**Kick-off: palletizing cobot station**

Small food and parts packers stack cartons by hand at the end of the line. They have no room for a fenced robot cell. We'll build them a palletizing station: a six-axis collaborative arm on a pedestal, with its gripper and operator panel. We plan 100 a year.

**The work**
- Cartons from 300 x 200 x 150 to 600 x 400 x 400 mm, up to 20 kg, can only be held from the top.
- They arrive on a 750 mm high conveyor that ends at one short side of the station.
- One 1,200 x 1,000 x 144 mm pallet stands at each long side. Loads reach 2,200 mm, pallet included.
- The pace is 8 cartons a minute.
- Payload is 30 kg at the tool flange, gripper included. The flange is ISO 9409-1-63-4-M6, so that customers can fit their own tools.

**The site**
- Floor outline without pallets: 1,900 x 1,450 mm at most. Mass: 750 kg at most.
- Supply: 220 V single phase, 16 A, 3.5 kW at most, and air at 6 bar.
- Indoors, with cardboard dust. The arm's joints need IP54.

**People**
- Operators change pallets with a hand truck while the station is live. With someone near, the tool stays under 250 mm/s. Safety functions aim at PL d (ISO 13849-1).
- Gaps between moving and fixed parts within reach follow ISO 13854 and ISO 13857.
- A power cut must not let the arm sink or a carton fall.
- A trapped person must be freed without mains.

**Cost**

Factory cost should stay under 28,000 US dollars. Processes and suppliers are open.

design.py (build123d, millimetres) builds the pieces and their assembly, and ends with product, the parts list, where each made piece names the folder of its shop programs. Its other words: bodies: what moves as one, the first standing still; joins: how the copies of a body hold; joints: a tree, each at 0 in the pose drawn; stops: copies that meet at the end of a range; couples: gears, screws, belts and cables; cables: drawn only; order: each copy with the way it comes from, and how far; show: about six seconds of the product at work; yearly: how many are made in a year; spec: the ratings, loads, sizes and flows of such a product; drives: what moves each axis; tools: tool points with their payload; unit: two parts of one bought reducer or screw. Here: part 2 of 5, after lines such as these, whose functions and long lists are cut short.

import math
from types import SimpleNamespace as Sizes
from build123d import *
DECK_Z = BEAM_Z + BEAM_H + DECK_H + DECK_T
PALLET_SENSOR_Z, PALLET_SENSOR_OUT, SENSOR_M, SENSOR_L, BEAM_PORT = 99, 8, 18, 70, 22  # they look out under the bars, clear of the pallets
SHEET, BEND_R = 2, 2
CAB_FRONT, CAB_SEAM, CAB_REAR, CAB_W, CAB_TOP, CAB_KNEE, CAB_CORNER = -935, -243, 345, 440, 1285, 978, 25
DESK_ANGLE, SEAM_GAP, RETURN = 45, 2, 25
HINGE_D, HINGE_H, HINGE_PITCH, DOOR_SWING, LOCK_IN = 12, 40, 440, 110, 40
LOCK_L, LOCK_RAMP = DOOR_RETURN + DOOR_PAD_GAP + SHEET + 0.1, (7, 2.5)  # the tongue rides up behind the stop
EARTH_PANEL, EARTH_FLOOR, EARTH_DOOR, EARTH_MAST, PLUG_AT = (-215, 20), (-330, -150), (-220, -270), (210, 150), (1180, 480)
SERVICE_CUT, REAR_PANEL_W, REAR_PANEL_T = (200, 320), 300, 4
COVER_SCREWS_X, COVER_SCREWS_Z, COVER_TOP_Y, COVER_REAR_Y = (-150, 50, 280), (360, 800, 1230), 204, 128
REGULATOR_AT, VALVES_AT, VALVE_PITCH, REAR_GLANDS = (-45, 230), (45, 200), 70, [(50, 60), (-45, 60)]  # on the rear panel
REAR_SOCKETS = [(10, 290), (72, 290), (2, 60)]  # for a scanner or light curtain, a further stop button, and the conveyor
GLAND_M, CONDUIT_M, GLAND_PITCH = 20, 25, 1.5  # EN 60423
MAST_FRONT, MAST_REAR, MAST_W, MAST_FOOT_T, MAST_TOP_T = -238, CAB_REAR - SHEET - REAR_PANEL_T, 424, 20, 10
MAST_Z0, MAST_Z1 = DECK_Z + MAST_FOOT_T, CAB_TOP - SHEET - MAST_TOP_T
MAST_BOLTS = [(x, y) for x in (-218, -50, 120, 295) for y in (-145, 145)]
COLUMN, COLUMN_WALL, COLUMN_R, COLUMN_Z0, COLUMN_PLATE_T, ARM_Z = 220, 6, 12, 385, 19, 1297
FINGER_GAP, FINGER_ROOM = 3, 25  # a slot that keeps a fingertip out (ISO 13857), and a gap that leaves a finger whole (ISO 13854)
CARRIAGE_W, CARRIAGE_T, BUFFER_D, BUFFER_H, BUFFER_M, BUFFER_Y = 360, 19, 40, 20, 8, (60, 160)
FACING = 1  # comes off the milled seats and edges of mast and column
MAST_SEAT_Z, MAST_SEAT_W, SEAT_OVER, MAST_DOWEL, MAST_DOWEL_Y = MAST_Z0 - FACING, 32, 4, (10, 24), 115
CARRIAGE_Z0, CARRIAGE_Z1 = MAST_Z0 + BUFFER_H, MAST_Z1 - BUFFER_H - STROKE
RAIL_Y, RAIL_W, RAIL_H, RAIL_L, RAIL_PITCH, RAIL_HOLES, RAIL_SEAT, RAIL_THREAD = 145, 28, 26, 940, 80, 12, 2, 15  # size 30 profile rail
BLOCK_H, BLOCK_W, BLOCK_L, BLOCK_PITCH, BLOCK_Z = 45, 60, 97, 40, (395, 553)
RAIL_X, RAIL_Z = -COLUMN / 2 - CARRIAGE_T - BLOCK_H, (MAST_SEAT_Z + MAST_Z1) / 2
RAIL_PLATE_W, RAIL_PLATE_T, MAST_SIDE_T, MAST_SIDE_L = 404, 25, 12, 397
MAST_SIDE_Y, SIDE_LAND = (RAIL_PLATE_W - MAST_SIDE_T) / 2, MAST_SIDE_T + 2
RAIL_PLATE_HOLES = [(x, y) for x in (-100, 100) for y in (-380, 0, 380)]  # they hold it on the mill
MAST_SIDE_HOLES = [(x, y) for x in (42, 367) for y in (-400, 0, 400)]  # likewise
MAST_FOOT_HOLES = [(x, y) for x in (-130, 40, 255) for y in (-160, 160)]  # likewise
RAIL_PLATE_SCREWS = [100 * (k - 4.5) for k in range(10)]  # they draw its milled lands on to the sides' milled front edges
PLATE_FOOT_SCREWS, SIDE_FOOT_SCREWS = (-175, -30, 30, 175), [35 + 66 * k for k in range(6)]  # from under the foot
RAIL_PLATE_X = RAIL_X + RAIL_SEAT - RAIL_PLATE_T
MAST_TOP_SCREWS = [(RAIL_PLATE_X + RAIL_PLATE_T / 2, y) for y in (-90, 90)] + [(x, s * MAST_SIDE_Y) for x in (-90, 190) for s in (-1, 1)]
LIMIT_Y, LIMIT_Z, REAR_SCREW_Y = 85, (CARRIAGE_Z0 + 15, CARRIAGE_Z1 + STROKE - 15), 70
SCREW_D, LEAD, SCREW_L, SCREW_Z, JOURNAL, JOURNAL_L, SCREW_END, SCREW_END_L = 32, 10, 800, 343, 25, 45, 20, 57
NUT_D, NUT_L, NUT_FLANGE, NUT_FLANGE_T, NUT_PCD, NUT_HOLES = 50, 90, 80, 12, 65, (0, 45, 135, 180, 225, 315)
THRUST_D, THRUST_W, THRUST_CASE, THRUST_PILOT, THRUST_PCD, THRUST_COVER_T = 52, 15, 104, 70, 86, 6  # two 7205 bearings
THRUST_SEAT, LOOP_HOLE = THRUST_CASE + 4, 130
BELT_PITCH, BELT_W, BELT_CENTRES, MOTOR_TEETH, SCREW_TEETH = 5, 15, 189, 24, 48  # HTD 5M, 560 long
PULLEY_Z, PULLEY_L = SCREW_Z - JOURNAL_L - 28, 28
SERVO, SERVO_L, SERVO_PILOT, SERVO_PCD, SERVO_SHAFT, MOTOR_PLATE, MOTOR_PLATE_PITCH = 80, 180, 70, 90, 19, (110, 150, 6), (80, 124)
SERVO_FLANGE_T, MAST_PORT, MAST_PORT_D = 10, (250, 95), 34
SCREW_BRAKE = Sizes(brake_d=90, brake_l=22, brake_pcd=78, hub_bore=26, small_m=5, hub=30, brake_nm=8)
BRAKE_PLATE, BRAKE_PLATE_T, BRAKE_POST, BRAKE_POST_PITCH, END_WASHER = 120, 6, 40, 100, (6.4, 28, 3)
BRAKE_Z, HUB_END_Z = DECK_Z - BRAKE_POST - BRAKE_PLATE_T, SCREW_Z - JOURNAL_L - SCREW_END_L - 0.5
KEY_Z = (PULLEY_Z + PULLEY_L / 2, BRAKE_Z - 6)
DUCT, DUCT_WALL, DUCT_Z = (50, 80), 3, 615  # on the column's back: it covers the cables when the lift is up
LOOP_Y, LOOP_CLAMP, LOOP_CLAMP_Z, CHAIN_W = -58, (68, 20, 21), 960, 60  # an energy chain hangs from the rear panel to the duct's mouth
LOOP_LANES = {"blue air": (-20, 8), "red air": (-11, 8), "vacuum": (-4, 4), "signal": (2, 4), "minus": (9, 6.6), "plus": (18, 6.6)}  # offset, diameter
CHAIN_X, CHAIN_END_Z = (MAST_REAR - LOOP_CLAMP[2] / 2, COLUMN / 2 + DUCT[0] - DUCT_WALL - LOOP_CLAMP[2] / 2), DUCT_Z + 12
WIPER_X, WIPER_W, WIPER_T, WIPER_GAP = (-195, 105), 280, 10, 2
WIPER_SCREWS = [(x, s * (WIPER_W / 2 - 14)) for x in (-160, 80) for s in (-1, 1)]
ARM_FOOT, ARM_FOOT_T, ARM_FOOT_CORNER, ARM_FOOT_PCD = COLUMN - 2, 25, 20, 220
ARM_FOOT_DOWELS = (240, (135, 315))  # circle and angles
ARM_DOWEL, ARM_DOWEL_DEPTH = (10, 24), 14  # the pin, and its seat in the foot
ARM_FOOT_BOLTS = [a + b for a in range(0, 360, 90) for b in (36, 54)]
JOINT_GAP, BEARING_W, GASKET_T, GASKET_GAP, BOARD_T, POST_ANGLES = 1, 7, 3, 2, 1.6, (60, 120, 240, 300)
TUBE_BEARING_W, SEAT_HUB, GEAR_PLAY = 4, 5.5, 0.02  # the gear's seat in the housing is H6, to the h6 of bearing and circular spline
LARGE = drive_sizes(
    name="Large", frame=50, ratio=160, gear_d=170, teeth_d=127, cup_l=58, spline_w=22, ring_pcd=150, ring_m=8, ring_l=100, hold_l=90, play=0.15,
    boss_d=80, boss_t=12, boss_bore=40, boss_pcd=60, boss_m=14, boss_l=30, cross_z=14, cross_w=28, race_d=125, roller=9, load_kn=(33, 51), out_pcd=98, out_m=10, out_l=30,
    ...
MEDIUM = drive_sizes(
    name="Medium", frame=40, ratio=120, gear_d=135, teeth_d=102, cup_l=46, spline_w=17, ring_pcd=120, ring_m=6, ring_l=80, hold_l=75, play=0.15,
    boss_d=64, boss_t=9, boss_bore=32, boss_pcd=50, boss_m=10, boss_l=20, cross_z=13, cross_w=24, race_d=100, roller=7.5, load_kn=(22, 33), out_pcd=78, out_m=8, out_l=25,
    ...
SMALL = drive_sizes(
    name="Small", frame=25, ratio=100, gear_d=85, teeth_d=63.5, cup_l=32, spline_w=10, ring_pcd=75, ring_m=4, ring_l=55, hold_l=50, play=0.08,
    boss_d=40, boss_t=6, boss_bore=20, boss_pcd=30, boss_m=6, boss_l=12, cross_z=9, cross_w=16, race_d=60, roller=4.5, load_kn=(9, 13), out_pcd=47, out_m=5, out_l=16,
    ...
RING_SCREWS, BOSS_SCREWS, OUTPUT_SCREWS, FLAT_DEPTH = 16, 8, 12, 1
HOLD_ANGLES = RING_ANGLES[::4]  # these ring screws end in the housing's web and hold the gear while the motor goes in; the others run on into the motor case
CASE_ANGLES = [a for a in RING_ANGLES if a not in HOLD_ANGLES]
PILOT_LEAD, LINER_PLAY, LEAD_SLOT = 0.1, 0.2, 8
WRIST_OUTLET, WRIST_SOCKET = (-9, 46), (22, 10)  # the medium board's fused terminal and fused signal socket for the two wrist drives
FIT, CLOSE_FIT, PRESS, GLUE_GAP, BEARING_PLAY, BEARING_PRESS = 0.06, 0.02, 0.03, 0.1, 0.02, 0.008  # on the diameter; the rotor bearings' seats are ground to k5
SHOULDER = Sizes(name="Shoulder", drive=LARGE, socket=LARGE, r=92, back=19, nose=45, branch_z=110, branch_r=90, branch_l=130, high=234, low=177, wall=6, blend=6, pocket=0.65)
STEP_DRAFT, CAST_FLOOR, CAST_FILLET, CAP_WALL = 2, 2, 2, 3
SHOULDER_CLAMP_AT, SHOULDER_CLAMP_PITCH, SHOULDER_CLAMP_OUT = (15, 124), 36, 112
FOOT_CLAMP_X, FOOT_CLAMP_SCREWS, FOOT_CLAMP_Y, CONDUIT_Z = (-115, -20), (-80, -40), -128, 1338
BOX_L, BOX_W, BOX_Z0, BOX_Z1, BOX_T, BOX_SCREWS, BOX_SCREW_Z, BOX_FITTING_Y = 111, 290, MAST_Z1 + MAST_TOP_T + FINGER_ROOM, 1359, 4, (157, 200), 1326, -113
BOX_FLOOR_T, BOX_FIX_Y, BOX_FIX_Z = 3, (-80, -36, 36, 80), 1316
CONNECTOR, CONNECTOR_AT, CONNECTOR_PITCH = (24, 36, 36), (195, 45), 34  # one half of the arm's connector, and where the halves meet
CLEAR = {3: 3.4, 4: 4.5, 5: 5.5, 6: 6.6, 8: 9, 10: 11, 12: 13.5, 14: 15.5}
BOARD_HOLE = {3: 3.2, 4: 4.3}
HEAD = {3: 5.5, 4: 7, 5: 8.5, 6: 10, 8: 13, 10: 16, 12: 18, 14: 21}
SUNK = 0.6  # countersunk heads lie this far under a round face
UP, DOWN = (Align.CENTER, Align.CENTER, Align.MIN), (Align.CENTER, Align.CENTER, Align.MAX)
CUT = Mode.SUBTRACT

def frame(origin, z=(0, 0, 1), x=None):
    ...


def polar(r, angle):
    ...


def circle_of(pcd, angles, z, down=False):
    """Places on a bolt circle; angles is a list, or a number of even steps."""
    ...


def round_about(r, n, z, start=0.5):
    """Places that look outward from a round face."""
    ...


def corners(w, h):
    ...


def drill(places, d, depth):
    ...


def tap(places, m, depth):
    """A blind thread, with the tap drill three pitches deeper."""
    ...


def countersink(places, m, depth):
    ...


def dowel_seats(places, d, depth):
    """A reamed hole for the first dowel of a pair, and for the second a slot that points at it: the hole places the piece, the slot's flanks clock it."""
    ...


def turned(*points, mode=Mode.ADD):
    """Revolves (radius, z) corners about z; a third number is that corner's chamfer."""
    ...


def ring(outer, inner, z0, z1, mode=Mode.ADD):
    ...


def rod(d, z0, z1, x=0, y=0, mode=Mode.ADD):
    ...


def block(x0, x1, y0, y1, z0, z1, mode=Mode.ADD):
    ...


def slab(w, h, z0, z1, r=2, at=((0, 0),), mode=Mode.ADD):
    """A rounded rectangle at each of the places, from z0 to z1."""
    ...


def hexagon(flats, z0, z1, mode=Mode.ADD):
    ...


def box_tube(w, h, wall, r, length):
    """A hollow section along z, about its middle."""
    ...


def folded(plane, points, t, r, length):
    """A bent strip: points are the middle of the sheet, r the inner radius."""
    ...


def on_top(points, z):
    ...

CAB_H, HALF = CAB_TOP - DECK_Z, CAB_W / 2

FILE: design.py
def make_lock_tongue():
    with BuildPart() as tongue:
        slab(LOCK_IN + 14, 18, -LOCK_L - 3, -LOCK_L, 4, [(LOCK_IN / 2 - 3, 0)])
        block(-4, 4, -4, 4, -LOCK_L - 3, -LOCK_L, CUT)
        with BuildSketch(Plane.YZ.offset(LOCK_IN / 2)):  # ramps that draw the door shut
            for s in (-1, 1):
                Polygon(*[(s * 9, -LOCK_L), (s * (9 - LOCK_RAMP[0]), -LOCK_L), (s * 9, -LOCK_L - LOCK_RAMP[1])][::s], align=None)
        extrude(amount=LOCK_IN, mode=CUT)
    return tongue.part


# ---------------------------------------------------------------- lift covers and rear panel
def cover_screws(side):
    return ([Pos(x, side * COVER_TOP_Y, CAB_H) for x in COVER_SCREWS_X], [frame((CAB_REAR, side * COVER_REAR_Y, z - DECK_Z), (1, 0, 0)) for z in COVER_SCREWS_Z])


def make_near_cover():
    x0, m, gap = CAB_SEAM + SEAM_GAP, SHEET / 2, SHEET + BEND_R
    with BuildPart() as cover:
        folded(Plane.XY.offset(1), [(x0 + m, RETURN - HALF), (x0 + m, m - HALF), (CAB_REAR - m, m - HALF), (CAB_REAR - m, -1)], SHEET, BEND_R, CAB_H - gap - 1)
        folded(Plane.YZ.offset(x0 + gap + 2), [(m - HALF, CAB_H - 20), (m - HALF, CAB_H - m), (RETURN - HALF, CAB_H - m)], SHEET, BEND_R, CAB_REAR - x0 - 2 * gap - 4)
        with BuildSketch(Plane.YZ.offset(CAB_REAR)):  # round the supply connections
            RectangleRounded(SERVICE_CUT[0], 2 * SERVICE_CUT[1], 6)
        extrude(amount=-SHEET, mode=CUT)
        drill(sum(cover_screws(-1), []), CLEAR[4], SHEET)
    return cover.part


def make_far_cover():
    with BuildPart() as cover:
        add(mirror(make_near_cover(), Plane.XZ, mode=Mode.PRIVATE))
    return cover.part


def rear_panel_screws():
    return [(s * REAR_SCREW_Y, z - DECK_Z) for s in (-1, 1) for z in (MAST_Z0 - MAST_FOOT_T / 2, MAST_Z1 + MAST_TOP_T / 2)]


def air_screws():
    return [(REGULATOR_AT[0] + s * 14, REGULATOR_AT[1]) for s in (-1, 1)], [(VALVES_AT[0], VALVES_AT[1] + s * VALVE_PITCH / 2) for s in (-1, 1)]


LOOP_CLAMP_HOLES = [frame((s * (LOOP_CLAMP[0] / 2 - 5), 0, 0), (0, 0, -1)) for s in (-1, 1)]


def loop_clamp_screws():
    return [(s * LOOP_Y + hole.position.X, LOOP_CLAMP_Z - DECK_Z) for s in (-1, 1) for hole in LOOP_CLAMP_HOLES]


def make_rear_panel():
    t = REAR_PANEL_T
    with BuildPart() as panel:
        slab(REAR_PANEL_W, CAB_H, 0, t, 3, [(0, CAB_H / 2)])
        countersink(on_top(rear_panel_screws() + loop_clamp_screws(), t + 1), 4, t + 1)
        drill([Pos(s * COVER_REAR_Y, z - DECK_Z, t) for s in (-1, 1) for z in COVER_SCREWS_Z], 4, t)
        drill(on_top(sum(air_screws(), []), t), CLEAR[4], t)
        drill(on_top(REAR_GLANDS + REAR_SOCKETS, t), GLAND_M + 0.5, t)
    return panel.part


def make_gland(m, bore, d, h):
    with BuildPart() as gland:
        turned((bore / 2, -12), (m / 2, -12, 0.5), (m / 2, 0), (d / 2, 0), (d / 2, h, 2.5), (bore / 2, h))
        hexagon(d + 1, 0, 6)
        rod(bore, 0, 6, mode=CUT)
    return gland.part


def make_field_socket():
    """IEC 61076-2-101, M12, with its keyway."""
    with BuildPart() as socket:
        turned((0, -12), (GLAND_M / 2, -12, 0.5), (GLAND_M / 2, 0), (8, 0), (8, 14, 1), (6, 14), (6, 5), (4, 5), (4, 13), (0, 13))
        hexagon(24, 0, 4)
        block(2.8, 4, -0.7, 0.7, 5, 13, CUT)
    return socket.part


def make_grommet(w, h, wall):
    """Lines a round hole or a slot of w x h, in a wall under z = 0."""
    with BuildPart() as grommet:
        for grow, z0, z1, mode in ((0, -wall, 0, Mode.ADD), (3, 0, 2, Mode.ADD), (3, -wall - 2, -wall, Mode.ADD), (-4, -wall - 2, 2, CUT)):
            if w == h:
                rod(w + grow, z0, z1, mode=mode)
            else:
                slab(w + grow, h + grow, z0, z1, 15 + grow / 2, mode=mode)
    return grommet.part


def make_loop_clamp():
    """Its back lies on z = 0; the cables run along y."""
    w, h, t = LOOP_CLAMP
    with BuildPart() as clamp:
        slab(w, h, 0, t, 3)
        for x, d in LOOP_LANES.values():
            drill([frame((-x, h / 2, t / 2), (0, 1, 0))], d, h)
        drill(LOOP_CLAMP_HOLES, 4, 11)
    return clamp.part


def make_regulator():
    """y is up, and its back lies on z = 0."""
    with BuildPart() as unit:
        slab(44, 44, 0, 44, 3)
        with Locations(frame((0, 0, 22), (0, 1, 0))):
            Cylinder(15, 62, align=UP)
            Cylinder(19, 105, align=DOWN)
        rod(40, 44, 62)
        with Locations(frame((0, 0, 22), (1, 0, 0))):
            Cylinder(9, 76)
            Cylinder(5, 76, mode=CUT)
        drill([frame((s * 14, 0, 0), (0, 0, -1)) for s in (-1, 1)], 4, 9)
    return unit.part


def make_valve_block():
    with BuildPart() as valves:
        slab(60, VALVE_PITCH + 20, -26, 0, 2)
        slab(22, 112, -58, -26, 2, [(-14, 11), (14, 11)])
        drill([Pos(0, s * VALVE_PITCH / 2) for s in (-1, 1)], 4, 9)
    return valves.part


# ================================================================ lift
def motor_plate_screws():
    return [(BELT_CENTRES + x, y) for x, y in corners(*MOTOR_PLATE_PITCH)]


def rear_edge(z):
    return [frame((MAST_REAR, s * REAR_SCREW_Y, z), (1, 0, 0)) for s in (-1, 1)]


def mast_plan(t):
    slab(MAST_REAR - MAST_FRONT, MAST_W, 0, t, 10, [((MAST_FRONT + MAST_REAR) / 2, 0)])
    tap(rear_edge(t / 2), 4, 10)


def column_plan(z0, z1, gap=0, mode=Mode.ADD):
    slab(COLUMN + 2 * gap, COLUMN + 2 * gap, z0, z1, COLUMN_R + gap, mode=mode)


BUFFER_X, DUCT_X = -(COLUMN + CARRIAGE_T) / 2, (COLUMN + DUCT[0]) / 2


PLATE_MIDDLE_X = RAIL_PLATE_X + RAIL_PLATE_T / 2


def mast_foot_screws():
    """Thread and places of the screws that hold the sides and the rail plate down."""
    return (6, [(RAIL_X + x, s * MAST_SIDE_Y) for s in (-1, 1) for x in SIDE_FOOT_SCREWS[::s]]), (8, [(PLATE_MIDDLE_X, y) for y in PLATE_FOOT_SCREWS])


def mast_dowels():
    return [(PLATE_MIDDLE_X, s * MAST_DOWEL_Y) for s in (-1, 1)]


def under(points, z):
    return [frame((x, y, z), (0, 0, -1)) for x, y in points]


def make_mast_foot():
    t, seat = MAST_FOOT_T, MAST_FOOT_T - FACING
    with BuildPart() as foot:
        mast_plan(t)
        for s in (-1, 1):
            block(MAST_FRONT, MAST_REAR, s * (MAST_W / 2 + SEAT_OVER - MAST_SEAT_W), s * MAST_W, seat, t, CUT)
        block(PLATE_MIDDLE_X - MAST_SEAT_W / 2, PLATE_MIDDLE_X + MAST_SEAT_W / 2, -MAST_W, MAST_W, seat, t, CUT)
        rod(THRUST_SEAT, seat, t, mode=CUT)
        rod(THRUST_PILOT, 0, t, mode=CUT)
        for m, spots in mast_foot_screws():
            drill(under(spots, 0), HEAD[m] + 1, m + 1)
            drill(under(spots, 0), CLEAR[m], t)
        dowel_seats(on_top(mast_dowels(), t), MAST_DOWEL[0], t)
        slab(SERVO + 14, SERVO + 6, 0, t, 6, [(BELT_CENTRES, 0)], CUT)
        drill([Pos(MAST_PORT[0], s * MAST_PORT[1], t) for s in (-1, 1)], MAST_PORT_D, t)
        drill(on_top(MAST_BOLTS, t), CLEAR[12], t)
        drill(on_top(MAST_FOOT_HOLES, t), CLEAR[6], t)
        drill([Pos(*EARTH_MAST, t)], 5, t)
        drill(thrust_screws(t), 8, t)
        drill(on_top(motor_plate_screws() + corners(BRAKE_POST_PITCH, BRAKE_POST_PITCH), t), 6, t)
        drill([Pos(BUFFER_X, s * BUFFER_Y[0], t) for s in (-1, 1)], BUFFER_M, t)
    return foot.part


def make_mast_top():
    t = MAST_TOP_T
    with BuildPart() as top:
        mast_plan(t)
        column_plan(0, t, FINGER_GAP, CUT)
        slab(DUCT[0] + 2 * FINGER_GAP + COLUMN_R, DUCT[1] + 2 * FINGER_GAP, 0, t, 2 * DUCT_WALL + FINGER_GAP, [(DUCT_X - COLUMN_R / 2, LOOP_Y)], CUT)
        drill(on_top(WIPER_SCREWS, t), 5, t)
        countersink(on_top(MAST_TOP_SCREWS, t + 1), 6, t + 1)
        drill([Pos(x, s * COVER_TOP_Y, t) for s in (-1, 1) for x in COVER_SCREWS_X], 4, t)
        drill([Pos(BUFFER_X, s * BUFFER_Y[1], t) for s in (-1, 1)], BUFFER_M, t)
    return top.part


def make_column_wiper():
    with BuildPart() as wiper:
        slab(WIPER_X[1] - WIPER_X[0], WIPER_W, 0, WIPER_T, 8, [(sum(WIPER_X) / 2, 0)])
        slab(2 * COLUMN, COLUMN + 2 * WIPER_GAP, 0, WIPER_T, COLUMN_R + WIPER_GAP, [(COLUMN / 2 - WIPER_GAP, 0)], CUT)
        countersink(on_top(WIPER_SCREWS, WIPER_T + 1), 5, WIPER_T + 1)
    return wiper.part


MAST_H = MAST_Z1 - MAST_SEAT_Z
RAIL_SCREWS = [(k - (RAIL_HOLES - 1) / 2) * RAIL_PITCH for k in range(RAIL_HOLES)]


def limit_spots():
    return [Pos(LIMIT_Y, z - RAIL_Z, RAIL_PLATE_T) for z in LIMIT_Z]


def rail_plate_screws():
    return under([(s * MAST_SIDE_Y, z) for s in (-1, 1) for z in RAIL_PLATE_SCREWS], 0)


def make_rail_plate():
    """y is up; the rails lie in the two seats of its +z face. These, the lands for the sides and its lower edge are milled in one set-up."""
    t = RAIL_PLATE_T
    with BuildPart() as plate:
        block(-RAIL_PLATE_W / 2, RAIL_PLATE_W / 2, -MAST_H / 2, MAST_H / 2, 0, t)
        slab(130, 640, 0, t, 30, mode=CUT)
        for s in (-1, 1):
            block(s * (RAIL_Y - RAIL_W / 2), s * (RAIL_Y + RAIL_W / 2 + 0.2), -MAST_H, MAST_H, t - RAIL_SEAT, t, CUT)
            block(s * (RAIL_PLATE_W / 2 - SIDE_LAND), s * RAIL_PLATE_W, -MAST_H, MAST_H, t - RAIL_SEAT, t, CUT)
        tap([Pos(s * RAIL_Y, z, t - RAIL_SEAT) for s in (-1, 1) for z in RAIL_SCREWS], 8, RAIL_THREAD)
        drill(rail_plate_screws(), CLEAR[6], t)
        tap([frame((y, -MAST_H / 2, t / 2), (0, -1, 0)) for y in PLATE_FOOT_SCREWS], 8, 22)
        drill([frame((y, -MAST_H / 2, t / 2), (0, -1, 0)) for _, y in mast_dowels()], MAST_DOWEL[0], MAST_DOWEL[1] / 2)
        drill(limit_spots(), SENSOR_M, t)
        drill(on_top(RAIL_PLATE_HOLES, t), CLEAR[6], t)
        tap([frame((y, MAST_H / 2, t / 2), (0, 1, 0)) for _, y in MAST_TOP_SCREWS[:2]], 6, 12)
    return plate.part


def make_mast_side():
    """Its front edge (x = 0) and its lower edge are milled square to each other in one set-up."""
    t = MAST_SIDE_T
    with BuildPart() as side:
        block(0, MAST_SIDE_L, -MAST_H / 2, MAST_H / 2, -t / 2, t / 2)
        slab(270, 350, -t / 2, t / 2, 50, [(202, s * 215) for s in (-1, 1)], CUT)
        drill(on_top(MAST_SIDE_HOLES, t / 2), CLEAR[6], t)
        tap([frame((0, z, 0), (-1, 0, 0)) for z in RAIL_PLATE_SCREWS], 6, 19)
        tap([frame((x, -MAST_H / 2, 0), (0, -1, 0)) for x in SIDE_FOOT_SCREWS], 6, 20)
        tap([frame((x - RAIL_X, MAST_H / 2, 0), (0, 1, 0)) for x, y in MAST_TOP_SCREWS[2:] if y > 0], 6, 12)
    return side.part


COLUMN_L, DUCT_L = ARM_Z - COLUMN_Z0 - 2 * COLUMN_PLATE_T, BOX_Z0 - 0.5 - DUCT_Z


def make_column():
    with BuildPart() as column:
        box_tube(COLUMN, COLUMN, COLUMN_WALL, COLUMN_R, COLUMN_L)
    return column.part


def duct_screws(out=0):
    return [frame((DUCT[0] / 2 + out, hole.position.X, CHAIN_END_Z - DUCT_Z - DUCT_L / 2), (1, 0, 0)) for hole in LOOP_CLAMP_HOLES]


def make_cable_duct():
    with BuildPart() as duct:
        box_tube(*DUCT, DUCT_WALL, 2 * DUCT_WALL, DUCT_L)
        countersink(duct_screws(1), 4, DUCT_WALL + 1)
    return duct.part


def make_nut_plate():
    with BuildPart() as plate:
        column_plan(0, COLUMN_PLATE_T)
        rod(NUT_D + 1, 0, COLUMN_PLATE_T, mode=CUT)
        drill(circle_of(NUT_PCD, NUT_HOLES, COLUMN_PLATE_T), 8, COLUMN_PLATE_T)
    return plate.part

def make_arm_plate():
    """Flush with the column, so that no edge passes the mast top. The arm's bus hangs through it in a loop."""
    with BuildPart() as plate:
        column_plan(-COLUMN_PLATE_T, 0)
        rod(LOOP_HOLE, -COLUMN_PLATE_T, 0, mode=CUT)
        drill(circle_of(ARM_FOOT_PCD, ARM_FOOT_BOLTS, 0), 12, COLUMN_PLATE_T)
        drill(circle_of(*ARM_FOOT_DOWELS, 0), ARM_DOWEL[0], ARM_DOWEL[1] / 2)
    return plate.part


def block_screws():
    return [(s * RAIL_Y + a, z + b) for s in (-1, 1) for z in BLOCK_Z for a, b in corners(BLOCK_PITCH, BLOCK_PITCH)]


def block_pins():
    """The near rail's blocks bear sideways on these two pins."""
    return [(BLOCK_W / 2 + MAST_DOWEL[0] / 2 - RAIL_Y, z - CARRIAGE_Z0) for z in BLOCK_Z]


def make_carriage():
    """Its seat and holes are cut after welding, with the column bolted to an angle plate by the nut's seat: so they are square to that seat, whatever the welds have pulled."""
    with BuildPart() as plate:
        slab(CARRIAGE_W, CARRIAGE_Z1 - CARRIAGE_Z0, 0, CARRIAGE_T, 5, [(0, (CARRIAGE_Z1 - CARRIAGE_Z0) / 2)])
        drill([Pos(y, z - CARRIAGE_Z0, CARRIAGE_T) for y, z in block_screws()], CLEAR[8], CARRIAGE_T)
        drill(under(block_pins(), 0), MAST_DOWEL[0], MAST_DOWEL[1] / 2)
    return plate.part


def thrust_screws(z):
    return circle_of(THRUST_PCD, (45, 135, 225, 315), z)


def make_thrust_case():
    """z = 0 at the ball screw's shoulder."""
    seat, flange, pilot = THRUST_D / 2, MAST_SEAT_Z - SCREW_Z, (THRUST_PILOT - FIT) / 2
    with BuildPart() as case:
        turned((seat, 0, 0.5), (THRUST_CASE / 2, 0, 0.5), (THRUST_CASE / 2, flange, 0.5), (pilot, flange), (pilot, -2 * THRUST_W - 5, 1),
               (seat - 3, -2 * THRUST_W - 5), (seat - 3, -2 * THRUST_W), (seat, -2 * THRUST_W))
        drill(thrust_screws(0), CLEAR[8], -flange)
    return case.part


def make_thrust_cover():
    with BuildPart() as cover:
        ring(THRUST_CASE, THRUST_D - 6, 0, THRUST_COVER_T)
        countersink(thrust_screws(THRUST_COVER_T + 1), 8, THRUST_COVER_T + 1)  # the ball nut's screws keep 16 mm of overrun
    return cover.part


def make_brake_plate():
    """The brake sits on its +z face, which looks down."""
    with BuildPart() as plate:
        slab(BRAKE_PLATE, BRAKE_PLATE, -BRAKE_PLATE_T, 0, 8)
        rod(SCREW_BRAKE.hub + 4, -BRAKE_PLATE_T, 0, mode=CUT)
        drill(on_top(corners(BRAKE_POST_PITCH, BRAKE_POST_PITCH), 0), CLEAR[6], BRAKE_PLATE_T)
        drill(circle_of(SCREW_BRAKE.brake_pcd, 3, 0), SCREW_BRAKE.small_m, BRAKE_PLATE_T)
    return plate.part


def make_screw_brake_disc():
    """Its keyed hub holds the pulley up against the screw's shoulder."""
    b, z0, z1 = SCREW_BRAKE, BRAKE_Z - PULLEY_Z, BRAKE_Z - HUB_END_Z
    with BuildPart() as disc:
        rod(b.brake_pcd - HEAD[b.small_m] - 2, 2.6, 6.6)
        rod(b.hub, z0, z1)
        rod(SCREW_END, z0, z1, mode=CUT)
        block(0, SCREW_END / 2 + 2.8, -3, 3, z0, z1, CUT)
    return disc.part


def servo_screws(z):
    return circle_of(SERVO_PCD, (45, 135, 225, 315), z)


def make_motor_plate():
    w, h, t = MOTOR_PLATE
    with BuildPart() as plate:
        slab(w, h, -t, 0, 6)
        rod(SERVO_PILOT + 0.4, -t, 0, mode=CUT)
        drill(servo_screws(0), 6, t)
        with BuildSketch():  # slots to tension the belt
            with Locations(*corners(*MOTOR_PLATE_PITCH)):
                SlotCenterToCenter(6, CLEAR[6])
        extrude(amount=-t, mode=CUT)
    return plate.part


def rail_section(length, play):
    w, n, h = RAIL_W / 2 + play, 10.25 + play, RAIL_H
    half = [(w, 0), (w, 0.45 * h), (n, 0.58 * h), (n, 0.68 * h), (w, 0.8 * h), (w, 0.95 * h + play), (w - 1.3, h + play)]
    with BuildPart() as bar:
        with BuildSketch(Plane.XZ):
            Polygon(*half, *[(-x, z) for x, z in half[::-1]], align=None)
        extrude(amount=length / 2, both=True)
    return bar.part


def make_rail():
    with BuildPart() as rail:
        add(rail_section(RAIL_L, 0))
        drill([Pos(0, y, RAIL_H) for y in RAIL_SCREWS], 14, 12)
        drill([Pos(0, y, RAIL_H) for y in RAIL_SCREWS], CLEAR[8], RAIL_H)
    return rail.part


def make_rail_block():
    with BuildPart() as carriage:
        block(-BLOCK_W / 2, BLOCK_W / 2, -35, 35, 6, BLOCK_H)
        block(1 - BLOCK_W / 2, BLOCK_W / 2 - 1, -BLOCK_L / 2, BLOCK_L / 2, 6, BLOCK_H - 2)  # end caps
        add(rail_section(BLOCK_L, 0.1), mode=CUT)
        drill(on_top(corners(BLOCK_PITCH, BLOCK_PITCH), BLOCK_H), 8, 12)
    return carriage.part


def keyway(d, z, mode=CUT):
    """Seat of a parallel key 6 x 6 x 20 on the +x side of a shaft."""
    with BuildSketch(Plane.YZ.offset(d / 2 - 3.5)) as slot:
        with Locations((0, z)):
            SlotOverall(20, 6, 90)
    extrude(slot.sketch, 6, mode=mode)


def make_key():
    with BuildPart() as key:
        keyway(7, 0, Mode.ADD)
    return key.part


def shaft_end(z):
    return frame((0, 0, z), (0, 0, -1))


def make_ball_screw():
    end = -JOURNAL_L - SCREW_END_L
    with BuildPart() as screw:
        turned((0, end), (SCREW_END / 2, end, 0.5), (SCREW_END / 2, -JOURNAL_L), (JOURNAL / 2, -JOURNAL_L, 0.8), (JOURNAL / 2, 0), (SCREW_D / 2, 0), (SCREW_D / 2, SCREW_L, 1.5), (0, SCREW_L))
        for z in KEY_Z:
            keyway(SCREW_END, z - SCREW_Z)
        drill([shaft_end(end)], 6, 16)
    return screw.part


def make_ball_nut():
    with BuildPart() as nut:
        rod(NUT_FLANGE, -NUT_FLANGE_T, 0)
        block(-NUT_FLANGE, NUT_FLANGE, -31, 31, -NUT_FLANGE_T, 0, Mode.INTERSECT)
        rod(NUT_D, 0, NUT_L - NUT_FLANGE_T)
        rod(SCREW_D + 0.2, -NUT_FLANGE_T, NUT_L, mode=CUT)
        drill(circle_of(NUT_PCD, NUT_HOLES, 0), CLEAR[8], NUT_FLANGE_T)
    return nut.part


def make_lock_nut():
    with BuildPart() as nut:
        turned((JOURNAL / 2, 0), (16, 0), (19, -3), (19, -12, 0.5), (JOURNAL / 2, -12))
        with Locations((0, 0, -8)):
            with PolarLocations(19, 4):
                Box(4, 5, 8, mode=CUT)
    return nut.part


def pitch_r(teeth):
    return teeth * BELT_PITCH / (2 * math.pi)


def make_pulley(teeth, bore):
    """The teeth lie below the hub."""
    r, face = pitch_r(teeth) - 0.57, BELT_W + 2
    with BuildPart() as pulley:
        rod(2 * r, 1.5, 1.5 + face)
        with Locations((0, 0, 1.5)):
            with PolarLocations(r - 0.6, teeth):
                Cylinder(1.55, face, align=UP, mode=CUT)
        for z in (0, 1.5 + face):
            rod(2 * r + 5, z, z + 1.5)
        rod(bore + 12, face + 3, PULLEY_L)
        rod(bore, 0, PULLEY_L, mode=CUT)
        block(0, bore / 2 + 2.8, -3, 3, 0, PULLEY_L, CUT)
        drill([frame((-bore / 2 - 6, 0, PULLEY_L - 4), (-1, 0, 0))], 5, 7)
    return pulley.part


def make_belt():
    with BuildPart() as belt:
        for grow, mode in ((1.17, Mode.ADD), (-0.57, CUT)):
            big, small = pitch_r(SCREW_TEETH) + grow, pitch_r(MOTOR_TEETH) + grow
            a = math.degrees(math.acos((big - small) / BELT_CENTRES))
            (x0, y0), (x1, y1) = polar(big, a), polar(small, a)
            with BuildSketch():
                with BuildLine():
                    ThreePointArc((x0, y0), (-big, 0), (x0, -y0))
                    Line((x0, -y0), (BELT_CENTRES + x1, -y1))
                    ThreePointArc((BELT_CENTRES + x1, -y1), (BELT_CENTRES + small, 0), (BELT_CENTRES + x1, y1))
                    Line((BELT_CENTRES + x1, y1), (x0, y0))
                make_face()
            extrude(amount=BELT_W, dir=(0, 0, 1), mode=mode)
    return belt.part


def make_servo_case():
    with BuildPart() as case:
        slab(SERVO, SERVO, 0, SERVO_L - 30, 8)
        slab(SERVO - 6, SERVO - 6, SERVO_L - 30, SERVO_L, 14)  # encoder
        rod(SERVO_PILOT, -3, 0)
        block(SERVO / 2, SERVO / 2 + 16, -14, 14, SERVO_L - 70, SERVO_L - 36)  # plugs
        rod(SERVO_SHAFT + 0.1, -3, 60, mode=CUT)
        drill(servo_screws(SERVO_L), 18, SERVO_L - SERVO_FLANGE_T)  # the body's corners leave room for the key
        drill(servo_screws(SERVO_FLANGE_T), CLEAR[6], SERVO_FLANGE_T)
    return case.part


def make_servo_shaft():
    with BuildPart() as shaft:
        turned((0, -35), (SERVO_SHAFT / 2, -35, 0.5), (SERVO_SHAFT / 2, 60), (0, 60))
        keyway(SERVO_SHAFT, KEY_Z[0] - DECK_Z)
        drill([shaft_end(PULLEY_Z - DECK_Z)], 6, 16)
    return shaft.part


def make_buffer():
    with BuildPart() as buffer:
        turned((0, -9), (BUFFER_M / 2, -9), (BUFFER_M / 2, 0), (BUFFER_D / 2, 0), (BUFFER_D / 2, BUFFER_H, 2), (0, BUFFER_H))
    return buffer.part


# ---------------------------------------------------------------- cable box (x = 0 on the foot's rear edge, z = 0 at its lower edge)
BOX_H = BOX_Z1 - BOX_Z0


def box_screws(inset):
    return [frame((x - ARM_FOOT / 2, s * (BOX_W / 2 - inset), BOX_SCREW_Z - BOX_Z0), (0, s, 0)) for s in (-1, 1) for x in BOX_SCREWS]


def make_cable_box():
    y, m = BOX_W / 2 - SHEET - BOX_T / 2, BOX_T / 2
    with BuildPart() as box:
        folded(Plane.XY, [(BOX_L - 6, y), (m, y), (m, -y), (BOX_L - 6, -y)], BOX_T, BOX_T, BOX_H - SHEET - BEND_R)
        drill([frame((BOX_T, at, BOX_FIX_Z - BOX_Z0), (1, 0, 0)) for at in BOX_FIX_Y], CLEAR[5], BOX_T)
        drill([frame((BOX_T, at, CONDUIT_Z - BOX_Z0), (1, 0, 0)) for at in (0, BOX_FITTING_Y)], CONDUIT_M + 0.5, BOX_T)
        drill(box_screws(SHEET), 4, BOX_T)
    return box.part


def connector_screws(z):
    return [Pos(s * CONNECTOR_PITCH / 2, -CONNECTOR[1] / 2, z) for s in (-1, 1)]


def make_box_floor():
    """It lies between the box's walls, with a notch over the duct."""
    length, at = BOX_L - SHEET - 1 - BOX_T, Pos(CONNECTOR_AT[0] - ARM_FOOT / 2, CONNECTOR_AT[1])
    with BuildPart() as floor:
        slab(length, BOX_W - 2 * (SHEET + BOX_T), 0, BOX_FLOOR_T, BOX_T, [(BOX_T + length / 2, 0)])
        slab(2 * DUCT[0], DUCT[1] - 2, 0, BOX_FLOOR_T, 5, [(0, LOOP_Y)], CUT)
        drill([at * p for p in connector_screws(BOX_FLOOR_T)], 4, BOX_FLOOR_T)
    return floor.part


def make_connector_half(plug):
    """The halves meet at y = 0; the socket is screwed down by its ears."""
    w, length, h = CONNECTOR
    with BuildPart() as half:
        if plug:
            block(-w / 2, w / 2, 0, length, 0, h)
        else:
            block(-w / 2, w / 2, -length, 0, 0, h)
            slab(CONNECTOR_PITCH + 8, 10, 0, 3, 2, [(0, -length / 2)])
            drill(connector_screws(3), CLEAR[4], 3)
        for x0, x1, z0, z1 in ((3 - w / 2, w / 2 - 3, 6, h - 3), (0, 4, 3, 6)):  # the nose and its key
            block(x0, x1, -14, 0, z0, z1, Mode.ADD if plug else CUT)
    return half.part


def make_box_lid():
    y, m, gap = (BOX_W - SHEET) / 2, SHEET / 2, SHEET + BEND_R
    with BuildPart() as lid:
        folded(Plane.YZ, [(-y, 0), (-y, BOX_H - m), (y, BOX_H - m), (y, 0)], SHEET, BEND_R, BOX_L - gap)
        folded(Plane.XZ.offset(gap + 2 - BOX_W / 2), [(BOX_L - 20, BOX_H - m), (BOX_L - m, BOX_H - m), (BOX_L - m, 0)], SHEET, BEND_R, BOX_W - 2 * gap - 4)
        drill(box_screws(0), CLEAR[4], SHEET)
    return lid.part


# ================================================================ joint housings and caps
def dee(h, inset=0):
    """A housing's section: round over the branch, swelling to a D at the back."""
    r, back = h.r, -h.r - h.back
    with BuildSketch() as section:
        with BuildLine():
            ThreePointArc((0, -r), (r, 0), (0, r))
            Line((0, r), (back + 0.2 * r, r))
            ThreePointArc((back + 0.2 * r, r), (back, 0), (back + 0.2 * r, -r))
            Line((back + 0.2 * r, -r), (0, -r))
        make_face()
        fillet(section.vertices().group_by(Axis.X)[0], 0.7 * r)
        if inset:
            offset(amount=-inset)
    return section.sketch


def seam_angle(h):
    return math.degrees(math.atan2(h.high - h.low, 2 * h.r + h.back))


def seam(h, lift=0):
    """The slanted plane on which the cap sits."""
    c, s = polar(1, seam_angle(h))
    return Plane((0, 0, h.high - h.r * s / c), x_dir=(c, 0, s), z_dir=(-s, 0, c)).offset(lift)


def branch(h):
    """The mouth of the branch, looking out."""
    return frame((h.branch_l, 0, h.branch_z), (1, 0, 0), (0, 0, 1))


def socket_screws(d, r):
    return round_about(r - SUNK, d.radial_n, -d.spigot_l / 2)


def socket(at, d, r):
    """Seat for a spigot of drive size d in a round of radius r: bore, lead-in, dowel hole and radial screws."""
    drill([at], d.spigot, d.spigot_l)
    with Locations(at):
        Cone(d.spigot / 2, d.spigot / 2 + 0.5, 0.5, align=DOWN, mode=CUT)
    drill([at * Pos(d.dowel_r, 0, -d.spigot_l)], d.dowel, d.dowel + 1)
    countersink([at * p * Pos(0, 0, 1) for p in socket_screws(d, r)], d.radial_m, r - d.spigot / 2 + 2)


def spigot_holes(d):
    drill(round_about(d.spigot / 2, d.radial_n, -d.spigot_l / 2), d.radial_m, (d.spigot - d.pocket) / 2 + 1)
    drill([frame((d.dowel_r, 0, -d.spigot_l), (0, 0, -1))], d.dowel, 1.5 * d.dowel)


def housing_skin(h, stock=0):
    with BuildPart() as skin:
        extrude(Pos(0, 0, h.nose - 1) * dee(h), h.high + 20)
        rise = math.tan(math.radians(STEP_DRAFT)) * 2 * h.r
        with BuildSketch(Plane.YZ) as step:  # the step under the swell falls away from the parting
            Polygon((-2 * h.r, 0), (2 * h.r, 0), (2 * h.r, h.nose + rise), (0, h.nose), (-2 * h.r, h.nose + rise), align=None)
        extrude(step.sketch, 2 * h.r, both=True, mode=CUT)
        fillet(skin.edges().filter_by_position(Axis.Z, 0, h.nose + rise).filter_by(lambda edge: abs(edge.center().Y) > 1), h.blend)
        rod(2 * h.r - 1, JOINT_GAP - stock, h.nose + rise + h.blend)
        with Locations(frame((0, 0, h.branch_z), (1, 0, 0), (0, 0, 1))):
            Cylinder(h.branch_r, h.branch_l + stock, align=UP)
        fillet(skin.edges(Select.NEW), h.blend)
        split(bisect_by=seam(h, stock), keep=Keep.BOTTOM)
    return skin.part


def dowel_boss(h):
    """The inner end of the boss that takes the branch's dowel."""
    s = h.socket
    return branch(h) * Pos(s.dowel_r + s.dowel / 2, 0, -s.spigot_l - 2 * s.dowel - 2)


def housing_room(h, stock=0):
    """What the core leaves free; stock stays on the bores."""
    d, s = h.drive, h.socket
    floor, barrel, shoulder = d.case_z + CAST_FLOOR, d.gear_d / 2 + h.wall + 1, h.branch_l - s.spigot_l
    mouth = branch(h)
    with BuildPart() as motor_room:
        extrude(Pos(0, 0, floor) * dee(h, h.wall), h.high + 20 - floor)
        fillet(motor_room.edges().group_by(Axis.Z)[0], CAST_FILLET)
    with BuildPart() as room:
        with Locations(frame((0, 0, h.branch_z), (1, 0, 0), (0, 0, 1))):
            Cylinder(s.spigot / 2 - 4, h.branch_l + stock + 1, align=UP)
            if shoulder - 6 - barrel >= 5:
                Cylinder(h.branch_r - h.wall - 1, shoulder - 6, align=UP)
        with Locations(dowel_boss(h)):
            Cylinder(1.8 * s.dowel + 1, s.spigot_l + 30, align=UP, mode=CUT)
        with Locations(mouth * Pos(0, 0, stock + 1)):
            Cylinder(s.spigot / 2 - stock, s.spigot_l + 1, align=DOWN)
        if h.pocket:  # pocket in the swell
            with BuildSketch(Plane.XY.offset(h.nose + h.wall + 3)):
                add(dee(h, h.wall))
                split(bisect_by=Plane.YZ.offset(-h.pocket * h.r), keep=Keep.BOTTOM)
            extrude(amount=floor - h.nose)
        rod(2 * barrel, -10, floor, mode=CUT)
        add(motor_room.part)
        rod(d.bore_d - 2 * stock, -stock, d.web_z - stock)
        rod(d.case_pilot - 2 * stock, d.web_z - stock - 1, floor + 1)
    return room.part


def shoulder_clamp_screws(out):
    x, z = SHOULDER_CLAMP_AT
    return [frame((x + s * SHOULDER_CLAMP_PITCH / 2, -out, z), (0, -1, 0)) for s in (-1, 1)]


def ring_dowel(d, z, down=False):
    """Between two of the ring screws: dowels here clock motor case, housing, circular spline, gear case and bearing to each other."""
    return circle_of(d.ring_pcd, [180 / RING_SCREWS], z, down)[0]


def make_housing(h):
    d = h.drive
    with BuildPart() as housing:
        add(housing_skin(h))
        add(housing_room(h), mode=CUT)
        turned((0, JOINT_GAP), (d.bore_d / 2 + 0.5, JOINT_GAP), (d.bore_d / 2, JOINT_GAP + 0.5), (0, JOINT_GAP + 0.5), mode=CUT)  # lead-in
        rod(d.case_flange + 1, d.case_z, d.case_z + CAST_FLOOR, mode=CUT)  # seat of the motor case
        drill(circle_of(d.ring_pcd, CASE_ANGLES, d.case_z), CLEAR[d.ring_m], d.web_t)
        drill(circle_of(d.ring_pcd, HOLD_ANGLES, d.case_z), d.ring_m, d.web_t)
        drill([ring_dowel(d, d.case_z)], d.dowel, d.web_t)
        socket(branch(h), h.socket, h.branch_r)
        if h is SHOULDER:
            drill(shoulder_clamp_screws(h.r), 5, 16)
    return housing.part


def cap_spots(d, z):
    return circle_of(d.cap_pcd, (45, 135, 225, 315), z)


def make_cap(c):
    h, d = c.on, c.on.drive
    wall = CAP_WALL if d is not SMALL else CAP_WALL - 0.5
    with BuildPart() as room:
        extrude(dee(h, wall), c.top - wall)
        fillet(room.edges().group_by(Axis.Z)[-1], c.edge - wall)
        drill(cap_spots(d, c.top), HEAD[d.small_m] + 4, c.top - d.pillar_z)  # bosses down to the pillars
    with BuildPart() as cap:
        extrude(dee(h), c.top)
        fillet(cap.edges().group_by(Axis.Z)[-1], c.edge)
        turned((0, c.top - 1), (c.disc[0] / 2, c.top - 1), (c.disc[0] / 2, c.top + c.disc[1], 0.8), (0, c.top + c.disc[1]))
        add(room.part, mode=CUT)
        if c.disc[1] > wall:
            rod(c.disc[0] - 2 * wall, c.top - wall - 1, c.top + c.disc[1] - wall, mode=CUT)
        split(bisect_by=seam(h, GASKET_GAP), keep=Keep.TOP)
        drill(cap_spots(d, c.top + 1), HEAD[d.small_m] + 0.8, c.top + 1 - d.pillar_z - CAP_WALL + 1)  # for the screw and its sealing washer
        drill(cap_spots(d, c.top), CLEAR[d.small_m], c.top - d.pillar_z)
    return cap.part


def make_cap_gasket(h):
    """Closed-cell foam in the plane of the seam, squeezed by a third."""
    with BuildPart() as wall:
        extrude(dee(h, 0.9) - dee(h, h.wall), h.high + 20)
    with BuildPart() as gasket:
        extrude(seam(h).to_local_coords(section(wall.part, seam(h), mode=Mode.PRIVATE)), GASKET_T, dir=(0, 0, 1))
    return gasket.part


# ================================================================ made pieces of a joint drive
def make_output_flange(d):
    bore, pilot = (d.tube[1] - PRESS) / 2, d.boss_bore / 2 - FIT / 2
    with BuildPart() as flange:
        turned((d.pocket / 2, -d.spigot_l, 0.5), ((d.spigot - d.play) / 2, -d.spigot_l, 1), ((d.spigot - d.play) / 2, 0), (d.land / 2, 0), (d.land / 2, d.cross_z - 0.5, 0.4),
               (d.race_d / 2 - 3, d.cross_z - 0.5), (d.race_d / 2 - 3, d.cross_z), (pilot, d.cross_z), (pilot, d.cross_z + 5, 0.5), (bore, d.cross_z + 5, 0.5), (bore, 0, 0.5), (d.pocket / 2, 0))
        drill(circle_of(d.out_pcd, OUTPUT_SCREWS, d.cross_z), CLEAR[d.out_m], d.cross_z)
        spigot_holes(d)
    return flange.part


def make_gear_case(d):
    """Spacer round the flexspline, between output bearing and circular spline."""
    outer, inner = d.gear_d / 2 - 0.2, d.teeth_d / 2 + 2
    with BuildPart() as case:
        turned((inner, d.cup_z, 0.5), (outer, d.cup_z, 0.5), (outer, d.spline_z, 0.5), (inner, d.spline_z, 0.5))
        drill(circle_of(d.ring_pcd, RING_SCREWS, d.spline_z), CLEAR[d.ring_m], d.spline_z - d.cup_z)
        drill([ring_dowel(d, d.spline_z)], d.dowel, d.spline_z - d.cup_z)
    return case.part


def post_spots(d, z):
    return circle_of((d.case_d + d.stator_d) / 2, POST_ANGLES, z)


def lead_holes(d, x):
    """The motor's leads leave side by side, toward -x."""
    return [frame((-x, y / 2, d.lead_z), (-1, 0, 0)) for y in d.phase_y]


def make_motor_case(d):
    """Its pilot centres the wave generator in the gear. It finds its dowel first, then slides in freely, and the ring screws draw the last few millimetres tight."""
    pilot, bore, rim, seat = (d.case_pilot + PRESS) / 2, (d.stator_d + GLUE_GAP) / 2, d.stator_d / 2 - 1.5, (d.bearing[1] + BEARING_PLAY) / 2
    floor, flange_top, lead = d.front_z + BEARING_W, d.case_z + d.case_flange_t, (d.case_pilot - PILOT_LEAD) / 2
    with BuildPart() as case:
        turned((seat - 2, d.web_z + 2), (lead, d.web_z + 2, 0.5), (lead, d.case_z - d.press_l - 0.3), (pilot, d.case_z - d.press_l), (pilot, d.case_z),
               (d.case_flange / 2, d.case_z, 0.3), (d.case_flange / 2, flange_top, 0.5), (d.case_d / 2, flange_top),
               (d.case_d / 2, d.case_top, 0.5), (bore, d.case_top, 0.5), (bore, d.stator_z), (rim, d.stator_z), (rim, floor), (seat, floor, 0.5), (seat, d.front_z), (seat - 2, d.front_z))
        drill(circle_of(d.ring_pcd, HOLD_ANGLES, d.case_z, down=True), CLEAR[d.ring_m], 4)
        spots = circle_of(d.ring_pcd, CASE_ANGLES, d.case_z, down=True)
        if d.ring_pcd - d.ring_m > d.case_d + 1:
            drill(spots, d.ring_m, d.case_flange_t)
        else:
            tap(spots, d.ring_m, 2 * d.ring_m - 1)
        tap(post_spots(d, d.case_top), d.small_m, 2 * d.small_m + 1)
        block(-d.case_d, 0, -d.window[0] / 2, d.window[0] / 2, d.window[1], d.case_top, CUT)  # open to the top: the stator's leads drop into it
        drill([ring_dowel(d, d.case_z, True)], d.dowel + 0.2, min(d.case_pin + 1, d.case_flange_t))
    return case.part


def flat_at(bore):
    return bore / 2 - FLAT_DEPTH


def make_rotor_shaft(d):
    cam, seat, rotor, hub, bore = (d.cam_bore - CLOSE_FIT) / 2, (d.bearing[0] + BEARING_PRESS) / 2, (d.rotor_bore - GLUE_GAP) / 2, (d.hub_bore - FIT) / 2, d.shaft_bore / 2
    start, floor, end = d.spline_z, d.front_z + BEARING_W, d.ring_z + 2.5
    with BuildPart() as shaft:
        turned((bore, start), (cam, start, 0.4), (cam, d.web_z), (seat, d.web_z, 0.5), (seat, floor), (seat + 1.8, floor), (seat + 1.8, floor + 1.5), (rotor + 2, floor + 1.5),
               (rotor + 2, d.stator_z - 2), (rotor, d.stator_z - 2), (rotor, d.stator_z + d.stack + 2, 0.5), (seat + 1.8, d.stator_z + d.stack + 2), (seat + 1.8, d.rear_z),
               (seat, d.rear_z), (seat, d.rear_z + BEARING_W + 1, 0.5), (hub, d.rear_z + BEARING_W + 1), (hub, end, 0.4), (bore, end))
        block(flat_at(d.cam_bore) - FIT, seat, -seat, seat, start, d.web_z - 1, CUT)  # flats drive the wave generator and the brake disc
        block(flat_at(d.hub_bore) - FIT, seat, -seat, seat, d.brake_z, end, CUT)
    return shaft.part


def make_end_plate(d):
    pilot, seat, hub = d.stator_d / 2, (d.bearing[1] + BEARING_PLAY) / 2, (d.skirt_bore - FIT) / 2
    with BuildPart() as plate:
        turned((seat, d.rear_z, 0.5), (pilot, d.rear_z, 0.5), (pilot, d.case_top), (d.case_d / 2, d.case_top), (d.case_d / 2, d.case_top + 3, 0.3), (hub, d.case_top + 3), (hub, d.brake_z, 0.3),
               (seat - 3, d.brake_z), (seat - 3, d.rear_z + BEARING_W + 1.5), (seat, d.rear_z + BEARING_W + 1.5))
        drill(post_spots(d, d.case_top + 3), CLEAR[d.small_m], 6)
        drill(circle_of(d.brake_pcd, 3, d.brake_z), d.small_m, d.brake_z - d.rear_z)
    return plate.part


def tube_shoulders(d):
    return d.cross_z + 5, d.ring_z + 3


def make_cable_tube(d):
    """Pressed into the output flange up to its shoulder. The rotor's seal runs on its body; encoder ring and rear bearing slip on to its end."""
    body, front, rear, bore = d.tube[0] / 2, d.tube[1] / 2, (d.tube[1] - CLOSE_FIT) / 2, d.tube[2] / 2
    start, end = tube_shoulders(d)
    with BuildPart() as tube:
        turned((bore, 0, 0.3), (front, 0, 0.3), (front, start), (body, start), (body, end, 0.2), (rear, end), (rear, d.seat_z + SEAT_HUB, 0.3), (bore, d.seat_z + SEAT_HUB, 0.3))
    return tube.part


def make_cable_liner(d):
    """Lines the cable tube from end to end; the wires leave it over a bell mouth."""
    (wall, bell), outer = d.liner, (d.tube[2] - LINER_PLAY) / 2
    bore, rim, end = outer - wall, outer - wall + bell + 1, d.seat_z + SEAT_HUB
    with BuildPart() as liner:
        turned((bore, -bell), (rim, -bell), (rim, 0), (outer, 0), (outer, end, 0.3), (bore, end))
        fillet(liner.edges().filter_by(GeomType.CIRCLE).group_by(Axis.Z)[0].sort_by(SortBy.RADIUS)[0], bell)
    return liner.part


def reader_spots(d, z):
    return circle_of(d.encoder_d - 6, (90, 270), z)


def rim_notch(d, t):
    """The bus wires' way past seat and board."""
    slab(2 * d.notch[1], d.notch[0], 0, t, 4, [(d.seat_d / 2, 0)], CUT)


def skirt_holes(d):
    """For the brake's and the encoder's leads."""
    r, angle = d.skirt_bore / 2 + d.skirt, round(math.degrees(math.asin(2 * d.plug_y / d.seat_d)))
    return [frame((*polar(r, a), z), (*polar(1, a), 0), (0, 0, 1)) for a, z in ((180 - angle, -18), (180 + angle, -7))]


def make_board_seat(d):
    """A cup over the brake. Its skirt sits on the end plate's hub in heat paste: it centres tube bearing and read head, and carries the power stage's heat to motor case and housing."""
    inner, outer, seat, end = d.skirt_bore / 2, d.skirt_bore / 2 + d.skirt, (d.tube_bearing[0] + BEARING_PLAY) / 2, 0.5 - d.post_l
    with BuildPart() as cup:
        turned((seat - 1, SEAT_HUB), (seat + 3, SEAT_HUB, 0.3), (seat + 3, d.seat_t), (d.seat_d / 2, d.seat_t, 0.3), (d.seat_d / 2, 0, 0.3), (outer, 0), (outer, end, 0.3), (inner, end, 0.5),
               (inner, 0), (seat, 0, 0.3), (seat, TUBE_BEARING_W), (seat - 1, TUBE_BEARING_W))
        rim_notch(d, d.seat_t)
        drill(post_spots(d, d.seat_t), CLEAR[d.small_m], d.seat_t)
        drill(reader_spots(d, d.seat_t), CLEAR[3], d.seat_t)
        drill(cap_spots(d, d.seat_t), d.small_m, d.seat_t)
        brake_lead, encoder_lead = skirt_holes(d)
        with Locations(brake_lead * Pos(LEAD_SLOT / 2, 0, 0)):  # open to the rim, so that the cup goes on over the brake's lead
            Box(d.post_l, LEAD_SLOT, 2 * d.skirt + 4, align=(Align.MAX, Align.CENTER, Align.CENTER), mode=CUT)
        drill([encoder_lead], 9.5, d.skirt + 1)
    return cup.part


def make_drive_board(d):
    with BuildPart() as board:
        ring(d.seat_d, d.tube[1], 0, BOARD_T)
        rim_notch(d, BOARD_T)
        drill(cap_spots(d, BOARD_T), BOARD_HOLE[d.small_m], BOARD_T)
        if d is not LARGE:  # under the M3 terminals, for their screws' tips
            drill(on_top([WRIST_OUTLET] if d is MEDIUM else [d.plugs["plus"], d.plugs["minus"]], BOARD_T), BOARD_HOLE[3], BOARD_T)
    return board.part


# ================================================================ bought pieces of a joint drive
def make_circular_spline(d):
    with BuildPart() as spline:
        turned((d.teeth_d / 2 + 0.1, d.spline_z), (d.gear_d / 2, d.spline_z, 0.8), (d.gear_d / 2, d.web_z, 0.8), (d.teeth_d / 2 + 0.1, d.web_z))
        drill(circle_of(d.ring_pcd, RING_SCREWS, d.web_z), CLEAR[d.ring_m], d.spline_w)
        drill([ring_dowel(d, d.web_z)], d.dowel + 0.2, d.spline_w)
    return spline.part


def make_flexspline(d):
    r, boss, z = d.teeth_d / 2 - 0.2, d.boss_d / 2, d.cup_z
    with BuildPart() as cup:
        turned((d.boss_bore / 2, z - 2), (boss, z - 2, 0.5), (boss, z + 1), (r - 0.5, z + 1, 3), (r - 0.5, d.spline_z - 1), (r, d.spline_z), (r, d.web_z), (r - 1.5, d.web_z),
               (r - 1.5, z + 2, 2.5), (boss, z + 2), (boss, z + d.boss_t - 2), (d.boss_bore / 2, z + d.boss_t - 2))
        drill(circle_of(d.boss_pcd, BOSS_SCREWS, z + d.boss_t - 2), CLEAR[d.boss_m], d.boss_t)
    return cup.part


def d_bore(bore, z0, z1):
    """A bore with one flat."""
    with BuildSketch(Plane.XY.offset(z0)) as hole:
        Circle(bore / 2)
        with Locations((flat_at(bore) + bore, 0)):
            Rectangle(2 * bore, 2 * bore, mode=CUT)
    extrude(hole.sketch, z1 - z0, mode=CUT)


def make_wave_generator(d):
    r = d.teeth_d / 2 - 1.9
    with BuildPart() as cam:
        rod(2 * r, d.spline_z, d.web_z - 1)
        ring(1.8 * r, 1.6 * r, d.spline_z, d.spline_z + d.spline_w / 4, CUT)  # between the races of the flexible bearing
        ring(1.4 * r, d.cam_bore + 10, d.spline_z, d.spline_z + d.spline_w / 2, CUT)
        d_bore(d.cam_bore, d.spline_z, d.web_z)
        ring(d.bearing[0] + 3, d.cam_bore, d.web_z - 1, d.web_z)
        ring(d.bearing[0] + 3, d.bearing[0] + 0.4, d.web_z, d.front_z)  # its hub hands the gear's thrust to the front bearing
        ring(d.tube_seal[0] + 6, d.tube_seal[0], d.spline_z - d.tube_seal[1], d.spline_z)  # seat of the inner seal
    return cam.part

def make_tube_seal(d):
    """Keeps the gear's grease out of the rotor shaft, and so off encoder and brake."""
    outer, lip, z0, z1 = d.tube_seal[0] / 2 + 0.1, d.tube[0] / 2 - 0.2, d.spline_z - d.tube_seal[1], d.spline_z
    with BuildPart() as seal:
        turned((lip + 0.8, z1), (lip, z0 + 1.6), (lip, z0 + 1), (lip + 1.2, z0 + 0.5), (lip + 1.8, z1 - 1), (outer - 1, z1 - 1), (outer - 1, z0), (outer, z0), (outer, z1))
    return seal.part


def race(r, z, size):
    """The V in which the rollers or balls run."""
    return [(r, z - size), (r + size, z), (r, z + size)]


def make_output_bearing_outer(d):
    r = d.race_d / 2 + 0.1
    with BuildPart() as outer:
        turned((r, d.cross_z), *race(r, d.cross_z + d.cross_w / 2, d.roller / math.sqrt(2)), (r, d.cup_z), (d.gear_d / 2, d.cup_z, 0.8), (d.gear_d / 2, d.cross_z, 0.8))
        drill(circle_of(d.ring_pcd, RING_SCREWS, d.cross_z, down=True), HEAD[d.ring_m] + 1, d.ring_m + 1)
        drill(circle_of(d.ring_pcd, RING_SCREWS, d.cup_z), CLEAR[d.ring_m], d.cross_w)
        drill([ring_dowel(d, d.cup_z)], d.dowel + 0.2, d.dowel + 1)
    return outer.part


def make_output_bearing_inner(d):
    r = d.race_d / 2
    with BuildPart() as inner:
        turned((d.boss_bore / 2, d.cross_z, 0.5), (r, d.cross_z), *race(r, d.cross_z + d.cross_w / 2, d.roller / math.sqrt(2)), (r, d.cup_z), (d.boss_d / 2, d.cup_z), (d.boss_d / 2, d.cup_z - 2), (d.boss_bore / 2, d.cup_z - 2))
        drill(circle_of(d.out_pcd, OUTPUT_SCREWS, d.cross_z, down=True), d.out_m, 2 * d.out_m)
        drill(circle_of(d.boss_pcd, BOSS_SCREWS, d.cup_z - 2), d.boss_m, 1.5 * d.boss_m)
    return inner.part


def make_lip_seal(d):
    outer, lip, z0, z1 = d.gear_d / 2 + 0.2, d.land / 2 - 0.3, 2, 2 + d.seal_w
    with BuildPart() as seal:
        turned((lip + 1, z0), (outer, z0), (outer, z1), (outer - 1.5, z1), (outer - 1.5, z0 + 1.5), (lip + 2.5, z0 + 1.5), (lip + 2, z1 - 1), (lip, z1 - 1.5), (lip, z1 - 2.5), (lip + 1, z0 + 2))
    return seal.part


def make_bearing_ring(bore, outside, width, inner):
    mid, k = (bore + outside) / 4, 1 if width > TUBE_BEARING_W else 0.5
    with BuildPart() as bearing:
        if inner:
            turned((bore / 2, 0, 0.3), (mid - 1.2 * k, 0), *race(mid - 1.2 * k, width / 2, width / 4 + k), (mid - 1.2 * k, width), (bore / 2, width, 0.3))
        else:
            turned((mid + 0.8 * k, 0), (outside / 2, 0, 0.3), (outside / 2, width, 0.3), (mid + 0.8 * k, width), *race(mid + 0.8 * k, width / 2, width / 4 - k + 0.1)[::-1])
    return bearing.part


def make_stator(d):
    outer, inner, z0, z1 = d.stator_d / 2, d.stator_bore / 2, d.stator_z, d.stator_z + d.stack
    with BuildPart() as stator:
        turned((inner, z0), (inner + 1.3, z0), (inner + 1.3, z0 - d.winding, 1), (outer - 2.5, z0 - d.winding, 1), (outer - 2.5, z0), (outer, z0),
               (outer, z1), (outer - 2.5, z1), (outer - 2.5, z1 + d.winding, 1), (inner + 1.3, z1 + d.winding, 1), (inner + 1.3, z1), (inner, z1))
        with Locations((0, 0, z0), (0, 0, z1)):
            with PolarLocations(inner, 18):
                Box(2.4, 1.2, d.stack, mode=CUT)  # slot mouths
    return stator.part


def make_rotor(d):
    with BuildPart() as rotor:
        ring(d.stator_bore - 1.2, d.rotor_bore, d.stator_z - 2, d.stator_z + d.stack + 2)
        with Locations((0, 0, d.stator_z + d.stack / 2)):
            with PolarLocations(d.stator_bore / 2, 20):
                Box(5, 0.6, d.stack + 4, mode=CUT)  # between the magnets
    return rotor.part


def make_wave_spring(d):
    with BuildPart() as spring:
        ring(d.bearing[1] - 0.5, d.bearing[1] - 5, 0, 1.5)
    return spring.part


def make_brake_body(d):
    with BuildPart() as body:
        ring(d.brake_d, d.hub_bore + 7, 0, 2.5)  # counter plate
        ring(d.brake_d, d.hub_bore + 7, 6.7, d.brake_l)  # armature, springs and coil
        ring(d.brake_d + 1, d.brake_d - 2, 10, 10.4, CUT)
        with Locations(*circle_of(d.brake_pcd, 3, 2.5)):
            Cylinder(HEAD[d.small_m] / 2, 4.2, align=UP)
        drill(circle_of(d.brake_pcd, 3, d.brake_l), CLEAR[d.small_m], d.brake_l)
    return body.part


def make_brake_disc(d):
    with BuildPart() as disc:
        rod(d.brake_pcd - HEAD[d.small_m] - 2, 2.6, 6.6)
        rod(d.hub_bore + 6, 2.6, 12)
        d_bore(d.hub_bore, 0, 12)
    return disc.part


def make_rotor_ring(d):
    with BuildPart() as magnet:
        rod(d.encoder_d - 4, 0, 5)
        rod(d.hub_bore + 1, 2.5, 5, mode=CUT)
        d_bore(d.hub_bore - FIT - PRESS, 0, 3)
    return magnet.part
